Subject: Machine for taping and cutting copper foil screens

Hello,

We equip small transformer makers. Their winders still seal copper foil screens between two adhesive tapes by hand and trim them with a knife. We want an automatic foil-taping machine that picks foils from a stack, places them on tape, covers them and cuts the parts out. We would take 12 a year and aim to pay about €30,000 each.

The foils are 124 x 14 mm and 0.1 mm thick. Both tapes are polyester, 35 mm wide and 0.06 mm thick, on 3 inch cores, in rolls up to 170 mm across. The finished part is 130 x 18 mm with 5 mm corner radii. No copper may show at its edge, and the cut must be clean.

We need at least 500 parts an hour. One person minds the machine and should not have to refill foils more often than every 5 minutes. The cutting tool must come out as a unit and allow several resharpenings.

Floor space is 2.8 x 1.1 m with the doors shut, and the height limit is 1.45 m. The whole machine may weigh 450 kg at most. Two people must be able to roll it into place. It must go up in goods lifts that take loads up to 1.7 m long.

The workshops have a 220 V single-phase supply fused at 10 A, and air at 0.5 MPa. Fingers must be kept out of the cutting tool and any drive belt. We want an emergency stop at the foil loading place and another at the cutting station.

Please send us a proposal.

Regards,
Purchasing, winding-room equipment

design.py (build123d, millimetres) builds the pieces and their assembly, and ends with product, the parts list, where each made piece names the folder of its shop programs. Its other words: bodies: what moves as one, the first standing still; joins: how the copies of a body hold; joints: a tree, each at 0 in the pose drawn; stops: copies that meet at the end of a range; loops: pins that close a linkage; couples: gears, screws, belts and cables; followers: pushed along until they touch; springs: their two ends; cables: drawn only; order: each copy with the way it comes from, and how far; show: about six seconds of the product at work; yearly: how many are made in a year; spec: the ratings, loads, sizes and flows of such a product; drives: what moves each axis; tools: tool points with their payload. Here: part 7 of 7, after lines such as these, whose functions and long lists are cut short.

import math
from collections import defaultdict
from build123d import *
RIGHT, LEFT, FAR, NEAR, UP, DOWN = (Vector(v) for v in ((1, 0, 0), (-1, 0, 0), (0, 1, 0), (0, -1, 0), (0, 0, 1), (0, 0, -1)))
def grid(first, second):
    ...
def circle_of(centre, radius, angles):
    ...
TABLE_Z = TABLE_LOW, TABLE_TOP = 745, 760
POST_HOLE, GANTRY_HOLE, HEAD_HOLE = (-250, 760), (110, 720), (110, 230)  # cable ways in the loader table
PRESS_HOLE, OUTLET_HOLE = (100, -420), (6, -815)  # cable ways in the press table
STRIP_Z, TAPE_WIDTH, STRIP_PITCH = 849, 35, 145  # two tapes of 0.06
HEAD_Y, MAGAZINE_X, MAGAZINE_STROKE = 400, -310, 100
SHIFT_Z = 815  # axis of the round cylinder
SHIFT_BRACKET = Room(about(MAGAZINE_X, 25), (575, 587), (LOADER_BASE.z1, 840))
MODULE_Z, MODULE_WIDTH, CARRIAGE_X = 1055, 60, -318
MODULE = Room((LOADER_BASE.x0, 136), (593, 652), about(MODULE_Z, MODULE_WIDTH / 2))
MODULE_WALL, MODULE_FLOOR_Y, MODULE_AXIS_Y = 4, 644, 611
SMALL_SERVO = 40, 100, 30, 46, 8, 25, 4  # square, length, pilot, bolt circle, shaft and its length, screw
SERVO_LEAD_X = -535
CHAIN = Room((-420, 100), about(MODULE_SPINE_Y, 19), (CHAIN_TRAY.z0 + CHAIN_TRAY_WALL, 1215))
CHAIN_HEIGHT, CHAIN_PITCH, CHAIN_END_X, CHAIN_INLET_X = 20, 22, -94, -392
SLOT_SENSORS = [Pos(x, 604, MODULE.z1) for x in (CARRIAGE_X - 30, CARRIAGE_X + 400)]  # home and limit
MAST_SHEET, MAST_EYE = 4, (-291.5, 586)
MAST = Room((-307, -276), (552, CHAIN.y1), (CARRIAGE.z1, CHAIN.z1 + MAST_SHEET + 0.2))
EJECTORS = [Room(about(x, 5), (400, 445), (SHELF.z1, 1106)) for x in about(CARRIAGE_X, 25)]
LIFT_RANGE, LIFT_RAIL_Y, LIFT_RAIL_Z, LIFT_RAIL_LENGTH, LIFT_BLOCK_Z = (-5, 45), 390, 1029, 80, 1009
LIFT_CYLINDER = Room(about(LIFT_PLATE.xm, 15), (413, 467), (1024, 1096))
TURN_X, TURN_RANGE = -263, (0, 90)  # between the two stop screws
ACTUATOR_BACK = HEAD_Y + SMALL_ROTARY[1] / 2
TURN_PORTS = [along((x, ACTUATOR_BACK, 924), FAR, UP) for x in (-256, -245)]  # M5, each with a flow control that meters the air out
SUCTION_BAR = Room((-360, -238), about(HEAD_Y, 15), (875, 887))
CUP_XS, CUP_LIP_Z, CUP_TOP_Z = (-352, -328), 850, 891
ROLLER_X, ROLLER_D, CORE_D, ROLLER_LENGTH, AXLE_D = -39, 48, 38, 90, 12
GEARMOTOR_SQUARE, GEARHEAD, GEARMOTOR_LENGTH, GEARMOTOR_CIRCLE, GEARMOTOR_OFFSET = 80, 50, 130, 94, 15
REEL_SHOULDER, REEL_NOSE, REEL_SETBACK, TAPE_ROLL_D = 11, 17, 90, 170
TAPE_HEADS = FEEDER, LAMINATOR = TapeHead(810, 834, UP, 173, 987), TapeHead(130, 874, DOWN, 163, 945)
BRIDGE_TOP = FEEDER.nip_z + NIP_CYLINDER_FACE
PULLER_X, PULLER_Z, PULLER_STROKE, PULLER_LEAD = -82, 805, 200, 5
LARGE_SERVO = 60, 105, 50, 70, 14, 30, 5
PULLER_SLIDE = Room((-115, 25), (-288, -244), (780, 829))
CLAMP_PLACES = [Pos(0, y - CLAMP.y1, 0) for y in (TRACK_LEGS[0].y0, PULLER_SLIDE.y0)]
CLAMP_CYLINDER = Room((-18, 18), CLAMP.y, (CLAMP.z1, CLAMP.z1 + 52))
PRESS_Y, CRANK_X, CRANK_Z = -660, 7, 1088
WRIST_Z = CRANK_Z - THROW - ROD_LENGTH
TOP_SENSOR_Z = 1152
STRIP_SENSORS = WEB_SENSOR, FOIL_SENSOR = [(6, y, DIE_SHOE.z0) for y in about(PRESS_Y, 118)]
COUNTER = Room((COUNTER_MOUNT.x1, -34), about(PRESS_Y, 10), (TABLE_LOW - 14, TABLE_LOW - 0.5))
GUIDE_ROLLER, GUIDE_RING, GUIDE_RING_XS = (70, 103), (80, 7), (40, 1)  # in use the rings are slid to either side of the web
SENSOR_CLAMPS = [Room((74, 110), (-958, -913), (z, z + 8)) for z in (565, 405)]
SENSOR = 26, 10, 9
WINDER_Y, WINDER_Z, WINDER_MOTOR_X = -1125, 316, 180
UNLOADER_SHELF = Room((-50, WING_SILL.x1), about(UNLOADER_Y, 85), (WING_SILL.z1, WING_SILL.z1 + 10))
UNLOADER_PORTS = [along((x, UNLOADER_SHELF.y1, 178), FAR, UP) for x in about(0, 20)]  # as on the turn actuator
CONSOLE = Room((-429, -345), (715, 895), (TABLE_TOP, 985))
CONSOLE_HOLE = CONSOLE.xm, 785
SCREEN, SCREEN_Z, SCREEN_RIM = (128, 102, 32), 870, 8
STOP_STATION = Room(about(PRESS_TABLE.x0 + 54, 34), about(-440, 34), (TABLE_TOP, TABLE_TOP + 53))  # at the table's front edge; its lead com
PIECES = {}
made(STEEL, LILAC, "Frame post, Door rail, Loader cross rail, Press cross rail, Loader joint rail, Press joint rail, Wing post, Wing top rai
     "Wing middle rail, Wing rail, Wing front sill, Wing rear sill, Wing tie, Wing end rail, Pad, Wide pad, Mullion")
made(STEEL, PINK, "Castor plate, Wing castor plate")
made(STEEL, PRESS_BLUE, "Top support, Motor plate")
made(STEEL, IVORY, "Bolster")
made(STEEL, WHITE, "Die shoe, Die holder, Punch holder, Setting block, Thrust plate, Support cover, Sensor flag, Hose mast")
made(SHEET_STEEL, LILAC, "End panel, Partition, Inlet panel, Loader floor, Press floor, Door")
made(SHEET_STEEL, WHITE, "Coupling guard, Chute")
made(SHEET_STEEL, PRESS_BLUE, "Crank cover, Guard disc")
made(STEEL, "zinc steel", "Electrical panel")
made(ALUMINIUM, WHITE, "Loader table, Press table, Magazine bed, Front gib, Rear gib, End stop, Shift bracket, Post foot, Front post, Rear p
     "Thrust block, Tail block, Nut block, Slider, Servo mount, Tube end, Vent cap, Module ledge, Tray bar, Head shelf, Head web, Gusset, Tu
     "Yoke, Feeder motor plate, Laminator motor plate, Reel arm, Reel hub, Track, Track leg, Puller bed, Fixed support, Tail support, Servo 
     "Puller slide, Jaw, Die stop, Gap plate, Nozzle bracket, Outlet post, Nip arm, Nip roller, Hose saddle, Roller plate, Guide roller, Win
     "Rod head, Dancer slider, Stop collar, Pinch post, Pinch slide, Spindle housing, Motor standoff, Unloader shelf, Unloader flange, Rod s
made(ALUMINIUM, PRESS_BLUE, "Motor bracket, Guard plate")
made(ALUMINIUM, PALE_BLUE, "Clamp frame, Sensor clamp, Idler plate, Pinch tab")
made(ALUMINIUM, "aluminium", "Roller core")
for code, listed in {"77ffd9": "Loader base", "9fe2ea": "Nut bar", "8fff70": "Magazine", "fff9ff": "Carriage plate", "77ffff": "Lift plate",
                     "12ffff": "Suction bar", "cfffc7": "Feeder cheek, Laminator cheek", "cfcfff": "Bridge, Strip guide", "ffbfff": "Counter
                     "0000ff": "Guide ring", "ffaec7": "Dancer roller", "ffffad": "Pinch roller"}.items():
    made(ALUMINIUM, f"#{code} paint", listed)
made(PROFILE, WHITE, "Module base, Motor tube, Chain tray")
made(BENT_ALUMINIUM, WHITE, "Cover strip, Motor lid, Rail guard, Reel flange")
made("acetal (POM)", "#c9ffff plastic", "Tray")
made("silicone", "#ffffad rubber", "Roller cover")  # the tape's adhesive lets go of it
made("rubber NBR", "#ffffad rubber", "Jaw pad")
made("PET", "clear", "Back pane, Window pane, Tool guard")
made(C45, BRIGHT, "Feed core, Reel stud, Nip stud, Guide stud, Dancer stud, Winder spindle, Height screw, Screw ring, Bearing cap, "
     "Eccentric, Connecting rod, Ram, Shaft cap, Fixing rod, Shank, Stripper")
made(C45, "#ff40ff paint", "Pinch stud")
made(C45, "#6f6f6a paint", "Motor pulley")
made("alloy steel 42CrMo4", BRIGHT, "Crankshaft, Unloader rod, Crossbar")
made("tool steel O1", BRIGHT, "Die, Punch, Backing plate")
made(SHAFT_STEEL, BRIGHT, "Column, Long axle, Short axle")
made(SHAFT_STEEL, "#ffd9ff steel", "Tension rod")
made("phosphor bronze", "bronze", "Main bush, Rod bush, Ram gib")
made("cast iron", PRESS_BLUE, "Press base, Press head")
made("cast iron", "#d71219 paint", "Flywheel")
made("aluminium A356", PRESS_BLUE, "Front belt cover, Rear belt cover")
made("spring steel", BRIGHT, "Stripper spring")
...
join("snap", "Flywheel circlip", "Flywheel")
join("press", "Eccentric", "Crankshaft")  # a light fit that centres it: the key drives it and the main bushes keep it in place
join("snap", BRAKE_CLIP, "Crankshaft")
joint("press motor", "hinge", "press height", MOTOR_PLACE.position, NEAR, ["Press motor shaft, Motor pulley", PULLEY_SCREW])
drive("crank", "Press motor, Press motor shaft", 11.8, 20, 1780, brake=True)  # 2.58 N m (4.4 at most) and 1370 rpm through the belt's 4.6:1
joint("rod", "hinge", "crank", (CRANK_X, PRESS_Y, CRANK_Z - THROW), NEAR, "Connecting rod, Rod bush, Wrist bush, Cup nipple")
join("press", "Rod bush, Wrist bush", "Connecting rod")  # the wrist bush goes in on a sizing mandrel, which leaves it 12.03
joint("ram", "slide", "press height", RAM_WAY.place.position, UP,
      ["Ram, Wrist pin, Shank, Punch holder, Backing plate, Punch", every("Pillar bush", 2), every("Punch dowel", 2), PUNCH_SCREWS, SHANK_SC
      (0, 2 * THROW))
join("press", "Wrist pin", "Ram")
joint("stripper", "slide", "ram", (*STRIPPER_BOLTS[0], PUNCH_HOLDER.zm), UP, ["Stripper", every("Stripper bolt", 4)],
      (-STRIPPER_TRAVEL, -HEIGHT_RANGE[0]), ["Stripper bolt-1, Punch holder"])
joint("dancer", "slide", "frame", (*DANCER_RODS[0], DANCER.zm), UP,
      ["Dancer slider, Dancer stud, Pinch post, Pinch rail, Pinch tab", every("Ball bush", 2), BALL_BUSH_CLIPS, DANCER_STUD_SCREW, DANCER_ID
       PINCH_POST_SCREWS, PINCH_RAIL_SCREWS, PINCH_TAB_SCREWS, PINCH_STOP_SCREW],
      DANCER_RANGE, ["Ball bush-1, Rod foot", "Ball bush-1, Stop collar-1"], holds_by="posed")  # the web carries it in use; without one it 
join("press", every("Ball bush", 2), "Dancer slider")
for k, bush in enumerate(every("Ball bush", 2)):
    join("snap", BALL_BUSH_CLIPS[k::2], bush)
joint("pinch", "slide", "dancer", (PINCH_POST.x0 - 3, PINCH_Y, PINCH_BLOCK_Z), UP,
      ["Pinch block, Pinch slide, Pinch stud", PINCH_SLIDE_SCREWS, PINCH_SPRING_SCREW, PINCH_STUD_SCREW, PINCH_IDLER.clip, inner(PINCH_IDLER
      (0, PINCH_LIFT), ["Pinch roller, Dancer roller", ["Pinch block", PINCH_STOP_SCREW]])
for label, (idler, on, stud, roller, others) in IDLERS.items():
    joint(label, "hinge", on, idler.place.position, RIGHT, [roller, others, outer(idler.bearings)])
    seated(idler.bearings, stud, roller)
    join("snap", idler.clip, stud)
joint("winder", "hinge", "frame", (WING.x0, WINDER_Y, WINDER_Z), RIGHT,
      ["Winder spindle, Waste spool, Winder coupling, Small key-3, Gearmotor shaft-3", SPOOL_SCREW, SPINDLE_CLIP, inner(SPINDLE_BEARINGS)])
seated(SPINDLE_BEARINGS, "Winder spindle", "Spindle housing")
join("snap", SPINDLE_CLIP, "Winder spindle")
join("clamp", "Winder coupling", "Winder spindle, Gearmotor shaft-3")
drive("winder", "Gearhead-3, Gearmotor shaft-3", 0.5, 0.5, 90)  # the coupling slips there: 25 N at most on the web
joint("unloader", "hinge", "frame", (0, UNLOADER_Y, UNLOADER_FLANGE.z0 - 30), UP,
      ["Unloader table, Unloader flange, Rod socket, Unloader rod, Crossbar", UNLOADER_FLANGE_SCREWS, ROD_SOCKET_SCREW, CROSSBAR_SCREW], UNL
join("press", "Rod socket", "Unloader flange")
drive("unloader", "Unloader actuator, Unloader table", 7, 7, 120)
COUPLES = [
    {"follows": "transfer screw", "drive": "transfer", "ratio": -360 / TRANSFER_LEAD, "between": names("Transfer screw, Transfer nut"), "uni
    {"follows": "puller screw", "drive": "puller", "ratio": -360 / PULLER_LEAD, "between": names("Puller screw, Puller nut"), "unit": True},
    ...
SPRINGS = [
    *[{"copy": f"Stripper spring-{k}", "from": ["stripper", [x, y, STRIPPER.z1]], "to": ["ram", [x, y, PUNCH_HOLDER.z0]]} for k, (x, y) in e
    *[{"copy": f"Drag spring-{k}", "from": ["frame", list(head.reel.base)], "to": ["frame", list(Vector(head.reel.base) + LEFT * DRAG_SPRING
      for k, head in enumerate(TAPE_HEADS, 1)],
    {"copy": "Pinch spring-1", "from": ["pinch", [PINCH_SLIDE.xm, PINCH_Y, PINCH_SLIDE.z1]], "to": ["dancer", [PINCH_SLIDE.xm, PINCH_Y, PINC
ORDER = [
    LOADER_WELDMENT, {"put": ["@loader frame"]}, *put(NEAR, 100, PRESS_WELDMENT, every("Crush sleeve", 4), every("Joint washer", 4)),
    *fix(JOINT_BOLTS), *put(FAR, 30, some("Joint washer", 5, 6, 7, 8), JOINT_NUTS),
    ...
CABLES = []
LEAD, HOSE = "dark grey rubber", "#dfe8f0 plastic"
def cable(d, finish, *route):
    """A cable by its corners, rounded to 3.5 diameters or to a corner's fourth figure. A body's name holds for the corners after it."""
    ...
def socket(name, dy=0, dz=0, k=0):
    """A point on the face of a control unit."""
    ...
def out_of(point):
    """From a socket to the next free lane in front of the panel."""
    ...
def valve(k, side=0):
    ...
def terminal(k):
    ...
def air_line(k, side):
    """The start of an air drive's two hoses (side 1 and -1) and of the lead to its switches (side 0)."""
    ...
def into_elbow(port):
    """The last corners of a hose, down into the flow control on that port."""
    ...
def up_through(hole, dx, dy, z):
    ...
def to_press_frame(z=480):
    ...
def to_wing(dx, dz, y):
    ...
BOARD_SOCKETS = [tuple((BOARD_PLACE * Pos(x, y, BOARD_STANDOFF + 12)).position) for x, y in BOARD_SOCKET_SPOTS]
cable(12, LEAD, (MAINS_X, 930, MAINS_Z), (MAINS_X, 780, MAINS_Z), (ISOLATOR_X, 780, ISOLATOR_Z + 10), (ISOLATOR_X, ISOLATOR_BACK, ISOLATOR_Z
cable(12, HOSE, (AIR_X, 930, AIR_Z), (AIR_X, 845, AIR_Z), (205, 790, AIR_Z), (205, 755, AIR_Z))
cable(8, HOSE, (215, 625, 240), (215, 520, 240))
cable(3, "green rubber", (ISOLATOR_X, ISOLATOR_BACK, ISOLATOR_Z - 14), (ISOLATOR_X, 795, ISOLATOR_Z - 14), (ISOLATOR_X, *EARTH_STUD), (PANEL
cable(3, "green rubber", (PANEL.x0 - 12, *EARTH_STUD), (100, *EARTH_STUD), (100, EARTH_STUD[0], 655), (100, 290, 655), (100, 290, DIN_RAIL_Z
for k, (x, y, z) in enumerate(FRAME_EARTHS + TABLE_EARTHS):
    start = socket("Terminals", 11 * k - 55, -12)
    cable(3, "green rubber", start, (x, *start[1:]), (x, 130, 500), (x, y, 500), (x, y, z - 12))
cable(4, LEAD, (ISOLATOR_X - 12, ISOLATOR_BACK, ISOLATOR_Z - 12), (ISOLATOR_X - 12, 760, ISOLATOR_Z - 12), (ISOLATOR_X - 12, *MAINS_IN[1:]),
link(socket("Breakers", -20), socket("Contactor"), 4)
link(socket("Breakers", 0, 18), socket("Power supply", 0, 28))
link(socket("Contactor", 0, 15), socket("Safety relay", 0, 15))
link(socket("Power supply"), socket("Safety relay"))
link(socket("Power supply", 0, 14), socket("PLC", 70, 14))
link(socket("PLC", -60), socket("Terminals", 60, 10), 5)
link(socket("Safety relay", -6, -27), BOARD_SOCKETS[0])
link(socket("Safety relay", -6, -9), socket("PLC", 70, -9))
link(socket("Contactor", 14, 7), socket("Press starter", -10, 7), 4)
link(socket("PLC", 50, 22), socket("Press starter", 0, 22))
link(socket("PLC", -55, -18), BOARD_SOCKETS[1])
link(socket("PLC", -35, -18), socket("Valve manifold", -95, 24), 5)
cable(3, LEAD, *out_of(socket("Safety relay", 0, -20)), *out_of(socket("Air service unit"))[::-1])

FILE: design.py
for n, (name, k) in enumerate([("Transfer drive", 0), ("Puller drive", 0), *grid(["Speed controller"], range(3))]):
    cable(4, LEAD, *out_of(socket("Contactor", 16 - 8 * n, -15)), *out_of(socket(name, 10, 22, k))[::-1])
    cable(3, LEAD, *out_of(socket("PLC", 60 - 12 * n, -18)), *out_of(socket(name, -10, 22, k))[::-1])

cable(7, LEAD, *out_of(socket("Transfer drive")), *up_through(POST_HOLE, 8, 10, 785), (-270, 709, 785), (-360, 709, 785), (-360, 709, MODULE_Z),
      (SERVO_LEAD_X, 709, MODULE_Z), (SERVO_LEAD_X, MODULE_AXIS_Y + SMALL_SERVO[0] / 2, MODULE_Z))
for k, sensor in enumerate(SLOT_SENSORS):
    x, y = sensor.position.X, 628 + 5 * k
    cable(3, LEAD, *terminal(k), *up_through(GANTRY_HOLE, -15, 5 * k, 1060), (MODULE.x1 + 8, 690 + 5 * k, 1075), (MODULE.x1 + 8, 670, 1090),
          (MODULE.x1 + 8, y, 1090), (x, y, 1090), (x, 616, 1090))
HEAD_ENDS = [[(-225, 480, 1128), (-225, 423, 1128), (-225, 423, 1106)], [(-249, 495, 1080), (-249, LIFT_CYLINDER.y1, 1080)], [(-293, 490, 1090), (-293, 445, 1090)],
             [(-256, 510, 1040), "lift", *into_elbow(TURN_PORTS[0])], [(-244, 510, 1040), "lift", *into_elbow(TURN_PORTS[1])],
             [(-225, 500, 1082), (-225, 457, 1082), (-225, 457, 1060)]]
for k, end in enumerate(HEAD_ENDS):  # side by side through the chain, in a ring through the mast
    s, ((a, b),), low, high = 4.4 * (k - 2.5), circle_of((0, 0), 5, [60 * k]), CHAIN.z0 + CHAIN_HEIGHT / 2, CHAIN.z1 - CHAIN_HEIGHT / 2
    bend, y, eye = CHAIN.x1 - CHAIN_HEIGHT / 2, CHAIN.ym + s, (MAST_EYE[0] + a, MAST_EYE[1] + b)
    cable(4, LEAD if k == 1 else HOSE, *(terminal(2) if k == 1 else valve(*((0, 1), 0, (2, 0), (1, 1), (1, -1), (0, -1))[k])), *up_through(POST_HOLE, -8, s, 800),
          (-285, 690 + s, 848), (CHAIN_INLET_X + s, 690 + s, 848), (CHAIN_INLET_X + s, 690 + s, low), (CHAIN_INLET_X + s, y, low), (bend, y, low, 48), (bend, y, high, 48),
          (CHAIN_END_X - 8, y, high), "transfer", (*eye, MAST.z1 + 26 + b), (*eye, 1145), (-255 + a, eye[1], 1108 + b), (-255 + a, 540, 1108 + b), *end)
# The head's one lead has cores for the vacuum switches and the turn actuator's switches too
cable(3, LEAD, "transfer", (-252, 430, LIFT_CYLINDER.z1), (-252, 430, 1125), (-293, 430, 1125), (-293, 430, EJECTORS[1].z1))
cable(3, LEAD, "transfer", (-293, 420, EJECTORS[1].z1), (-293, 420, 1125), (-343, 420, 1125), (-343, 420, EJECTORS[0].z1))
cable(3, LEAD, "transfer", (-250, LIFT_CYLINDER.y1, 1070), (-250, 500, 1070), (-250, 500, 1030), "lift", (-250, 490, 914), (-250, ACTUATOR_BACK, 914))
for z in (1080, 1100):  # the two ejectors work side by side
    cable(4, HOSE, "transfer", (-343, 445, z), (-343, 465, z), (-293, 465, z), (-293, 445, z))
cable(3, HOSE, "transfer", (-288, 407, 1100), (-258, 407, 1100), (-259, 407, 1005), "lift", (-259, 480, 975), (-263, 480, 910), (-263, ACTUATOR_BACK, 910))
cable(3, HOSE, "turn", (TURN_X, HEAD_Y, SUCTION_BAR.z1), (TURN_X, HEAD_Y, 864), (CUP_XS[1] + 4, HEAD_Y, 864))  # out of the actuator's hollow shaft
cable(3, HOSE, "turn", (CUP_XS[1] - 4, HEAD_Y, 864), (CUP_XS[0] + 4, HEAD_Y, 864))
for side, y in ((1, SHIFT_BRACKET.y1 + 9), (-1, SHIFT_BRACKET.y1 + 137)):
    cable(4, HOSE, *valve(3, side), *up_through(POST_HOLE, 1, -8 * side, 838 - 3 * side), (-249, y, 838 - 3 * side), (MAGAZINE_X + 5, y, 838 - 3 * side))
cable(*air_line(3, 0), *up_through(POST_HOLE, 17, 0, SHIFT_Z), (-233, 655, SHIFT_Z), (MAGAZINE_X + 13.5, 655, SHIFT_Z))
cable(3, LEAD, *terminal(3), *up_through(POST_HOLE, 14, -12, 779), (-236, 567, 779), (-395.5, 567, 779), (-395.5, 560, 800), (-395.5, 305, 797))
cable(5, LEAD, *out_of(socket("PLC", 0, 15)), *up_through(CONSOLE_HOLE, 5, 0, 800), (-365, 785, 830), (-365, 785, SCREEN_Z), (CONSOLE.x0 + SCREEN[2] - 4, 785, SCREEN_Z))
cable(5, LEAD, *out_of(socket("Safety relay", 0, 26)), *up_through(CONSOLE_HOLE, -3, 6, 880), (CONSOLE.xm, CONSOLE.ym, 915), (CONSOLE.xm, CONSOLE.ym, CONSOLE.z1 - 42))
cable(5, LEAD, *out_of(socket("Safety relay", 7, 21)), *to_press_frame(400), *up_through((STOP_STATION.xm, STOP_STATION.ym), 0, 0, TABLE_TOP))

for k, (head, hole) in enumerate(zip(TAPE_HEADS, (GANTRY_HOLE, HEAD_HOLE))):
    cable(6, LEAD, *out_of(socket("Speed controller", k=k)), *up_through(hole, 12, 0, head.motor_z), (260, hole[1], head.motor_z),
          (260, head.y - head.side.Z * GEARMOTOR_SQUARE / 2, head.motor_z))
for side, port, x in ((1, 9, 40), (0, 23, 26), (-1, 37, 40)):
    cable(*air_line(4, side), *up_through(GANTRY_HOLE, -6, 12 + 4 * side, BRIDGE_TOP + port), (60, 760, BRIDGE_TOP + port),
          (60, FEEDER.y, BRIDGE_TOP + port), (x, FEEDER.y, BRIDGE_TOP + port))
    cable(*air_line(5, side), (68 + 4 * side, LAMINATOR.y, 640), (68 + 4 * side, LAMINATOR.y, TABLE_LOW - port), (x, LAMINATOR.y, TABLE_LOW - port))
    z, (fixed, moving) = CLAMP_CYLINDER.z1 - 12 + 6 * side, (place.position.Y for place in CLAMP_PLACES)
    cable(*air_line(6, side), *up_through(HEAD_HOLE, 0, 5 * side, z), (HEAD_HOLE[0], fixed, z), (CLAMP_CYLINDER.x1, fixed, z))
    cable(*air_line(7, side), *to_press_frame(), *up_through(PRESS_HOLE, -7 + 4 * side, 16, z + 70), "puller", (55, moving, z), (CLAMP_CYLINDER.x1, moving, z))
    end = into_elbow(UNLOADER_PORTS[side > 0]) if side else [(0, -1280, 178), (0, UNLOADER_SHELF.y1, 178)]
    cable(*air_line(8, side), *to_wing(4 * side, -12, -915), (205 + 4 * side, -915, 145), (205 + 4 * side, -1200, 145), (170, -1240 - 4 * side, 163),
          (20 * side, -1240 - 4 * side, 163), *end)
cable(7, LEAD, *out_of(socket("Puller drive")), *to_press_frame(), *up_through(PRESS_HOLE, 10, 12, 795), (110, -50, 795), (PULLER_X + LARGE_SERVO[0] / 2, -50, 795))
cable(3, LEAD, *terminal(4), *to_press_frame(), *up_through(PRESS_HOLE, 1, 10, 777), (101, -200, 777), (-34, -200, 777), (-34, PULLER_SLIDE.ym + SENSOR[0] / 2, 777))
cable(8, LEAD, *out_of(socket("Press starter", 5, -12)), *to_press_frame(), *up_through(PRESS_HOLE, 2, 0, 1048),
      "press height", (345, PRESS_HOLE[1], 1048), (345, PRESS_Y + 4, 1048))
cable(4, LEAD, *out_of(BOARD_SOCKETS[3]), *to_press_frame(), *up_through(PRESS_HOLE, -12, -5, 1165),
      "press height", (30, -540, 1165), (30, PRESS_Y + 69, 1165), (30, PRESS_Y + 69, 1127))
cable(4, LEAD, *out_of(BOARD_SOCKETS[2]), *to_press_frame(), *up_through(PRESS_HOLE, -12, 3, 1175),
      "press height", (30, -540, 1175), (30, PRESS_Y - 69, 1175), (30, PRESS_Y - 69, 1127))
cable(3, LEAD, *terminal(5), *to_press_frame(), *up_through(PRESS_HOLE, -19, 0, 1198),
      "press height", (CRANK_X, -540, 1198), (CRANK_X, PRESS_Y, 1198), (CRANK_X, PRESS_Y, TOP_SENSOR_Z + 30))
cable(3, LEAD, *terminal(6), *to_press_frame(), (90, -500, 600), (90, -770, 600), *up_through(OUTLET_HOLE, 0, 5, 799), (WEB_SENSOR[0], WEB_SENSOR[1] - 6, 799))
cable(3, LEAD, *terminal(16), *to_press_frame(), *up_through(PRESS_HOLE, -4, -14, 799), (40, -434, 799), (40, FOIL_SENSOR[1], 799), (FOIL_SENSOR[0] + 11, FOIL_SENSOR[1], 799))
cable(3, LEAD, *terminal(7), *to_press_frame(), (COUNTER.xm, -450, 670), (COUNTER.xm, PRESS_Y, 670), (COUNTER.xm, PRESS_Y, COUNTER.z0))
cable(6, LEAD, *out_of(socket("Speed controller", k=2)), *to_wing(10, 0, -925), (266, -970, 198), (266, WINDER_Y, 198), (266, WINDER_Y, WINDER_Z - 55))
for k, clamp in enumerate(SENSOR_CLAMPS):
    y, z = -945 - 5 * k, clamp.z0 - 5
    cable(3, LEAD, *terminal(8 + k), *to_wing(-10, 4 * k, y), (120, y, 198 + 4 * k), (120, y, 352), (92, y, 362), (92, -972, 378), (92, -972, z), (92, -955, z))

FEED_TURN, GUIDE_TURN, REEL_TURN = (round(360 * STRIP_PITCH / math.pi / d) for d in (ROLLER_D, GUIDE_ROLLER[0], TAPE_ROLL_D))
SHOW = [
    {"move": {"lift": -0.5, "crank": 180}, "seconds": 0.3},
    {"move": {"lift": LIFT_RANGE[1], "fixed clamp": 20}, "seconds": 0.25},
    {"move": {"puller": -STRIP_PITCH, "feeder": FEED_TURN, "laminator": FEED_TURN, "outlet roller": -FEED_TURN, "reel 1": -REEL_TURN, "reel 2": REEL_TURN,
              "guide roller 1": GUIDE_TURN, "guide roller 2": GUIDE_TURN, "dancer roller": -GUIDE_TURN, "dancer": -30, "winder": 240,
              "transfer": -TURN_X, "turn": 90, "magazine": -MAGAZINE_STROKE, "unloader": 180}, "seconds": 3.85},
    {"move": {"lift": -1, "fixed clamp": 0}, "seconds": 0.25},
    {"move": {"crank": 540, "lift": LIFT_RANGE[1], "moving clamp": 20}, "seconds": 0.5},
    {"move": {"puller": 0, "transfer": 0, "turn": 0, "winder": 315, "dancer": -17}, "seconds": 1}]

product = {
    "name": "Copper-foil taping machine with gantry pick-and-place loader",
    "yearly": 12,
    "pieces": PIECES, "bodies": BODIES, "joins": JOINS, "joints": JOINTS, "stops": STOPS, "couples": COUPLES, "drives": DRIVES,
    "loops": [{"between": ["rod", "ram"], "at": [CRANK_X, PRESS_Y, WRIST_Z], "axis": list(NEAR)}],
    "followers": [{"joint": "stripper", "between": names("Stripper, Die holder"), "toward": -1}],
    "springs": SPRINGS,
    "tools": [{"on": "Suction bar-1", "at": [sum(CUP_XS) / 2, HEAD_Y, CUP_LIP_Z], "payload_kg": 0.02}],
    "cables": CABLES,
    "order": ORDER, "show": SHOW,
    "spec": {"grams": 350000, "volts": 220, "watts": 1200},
}
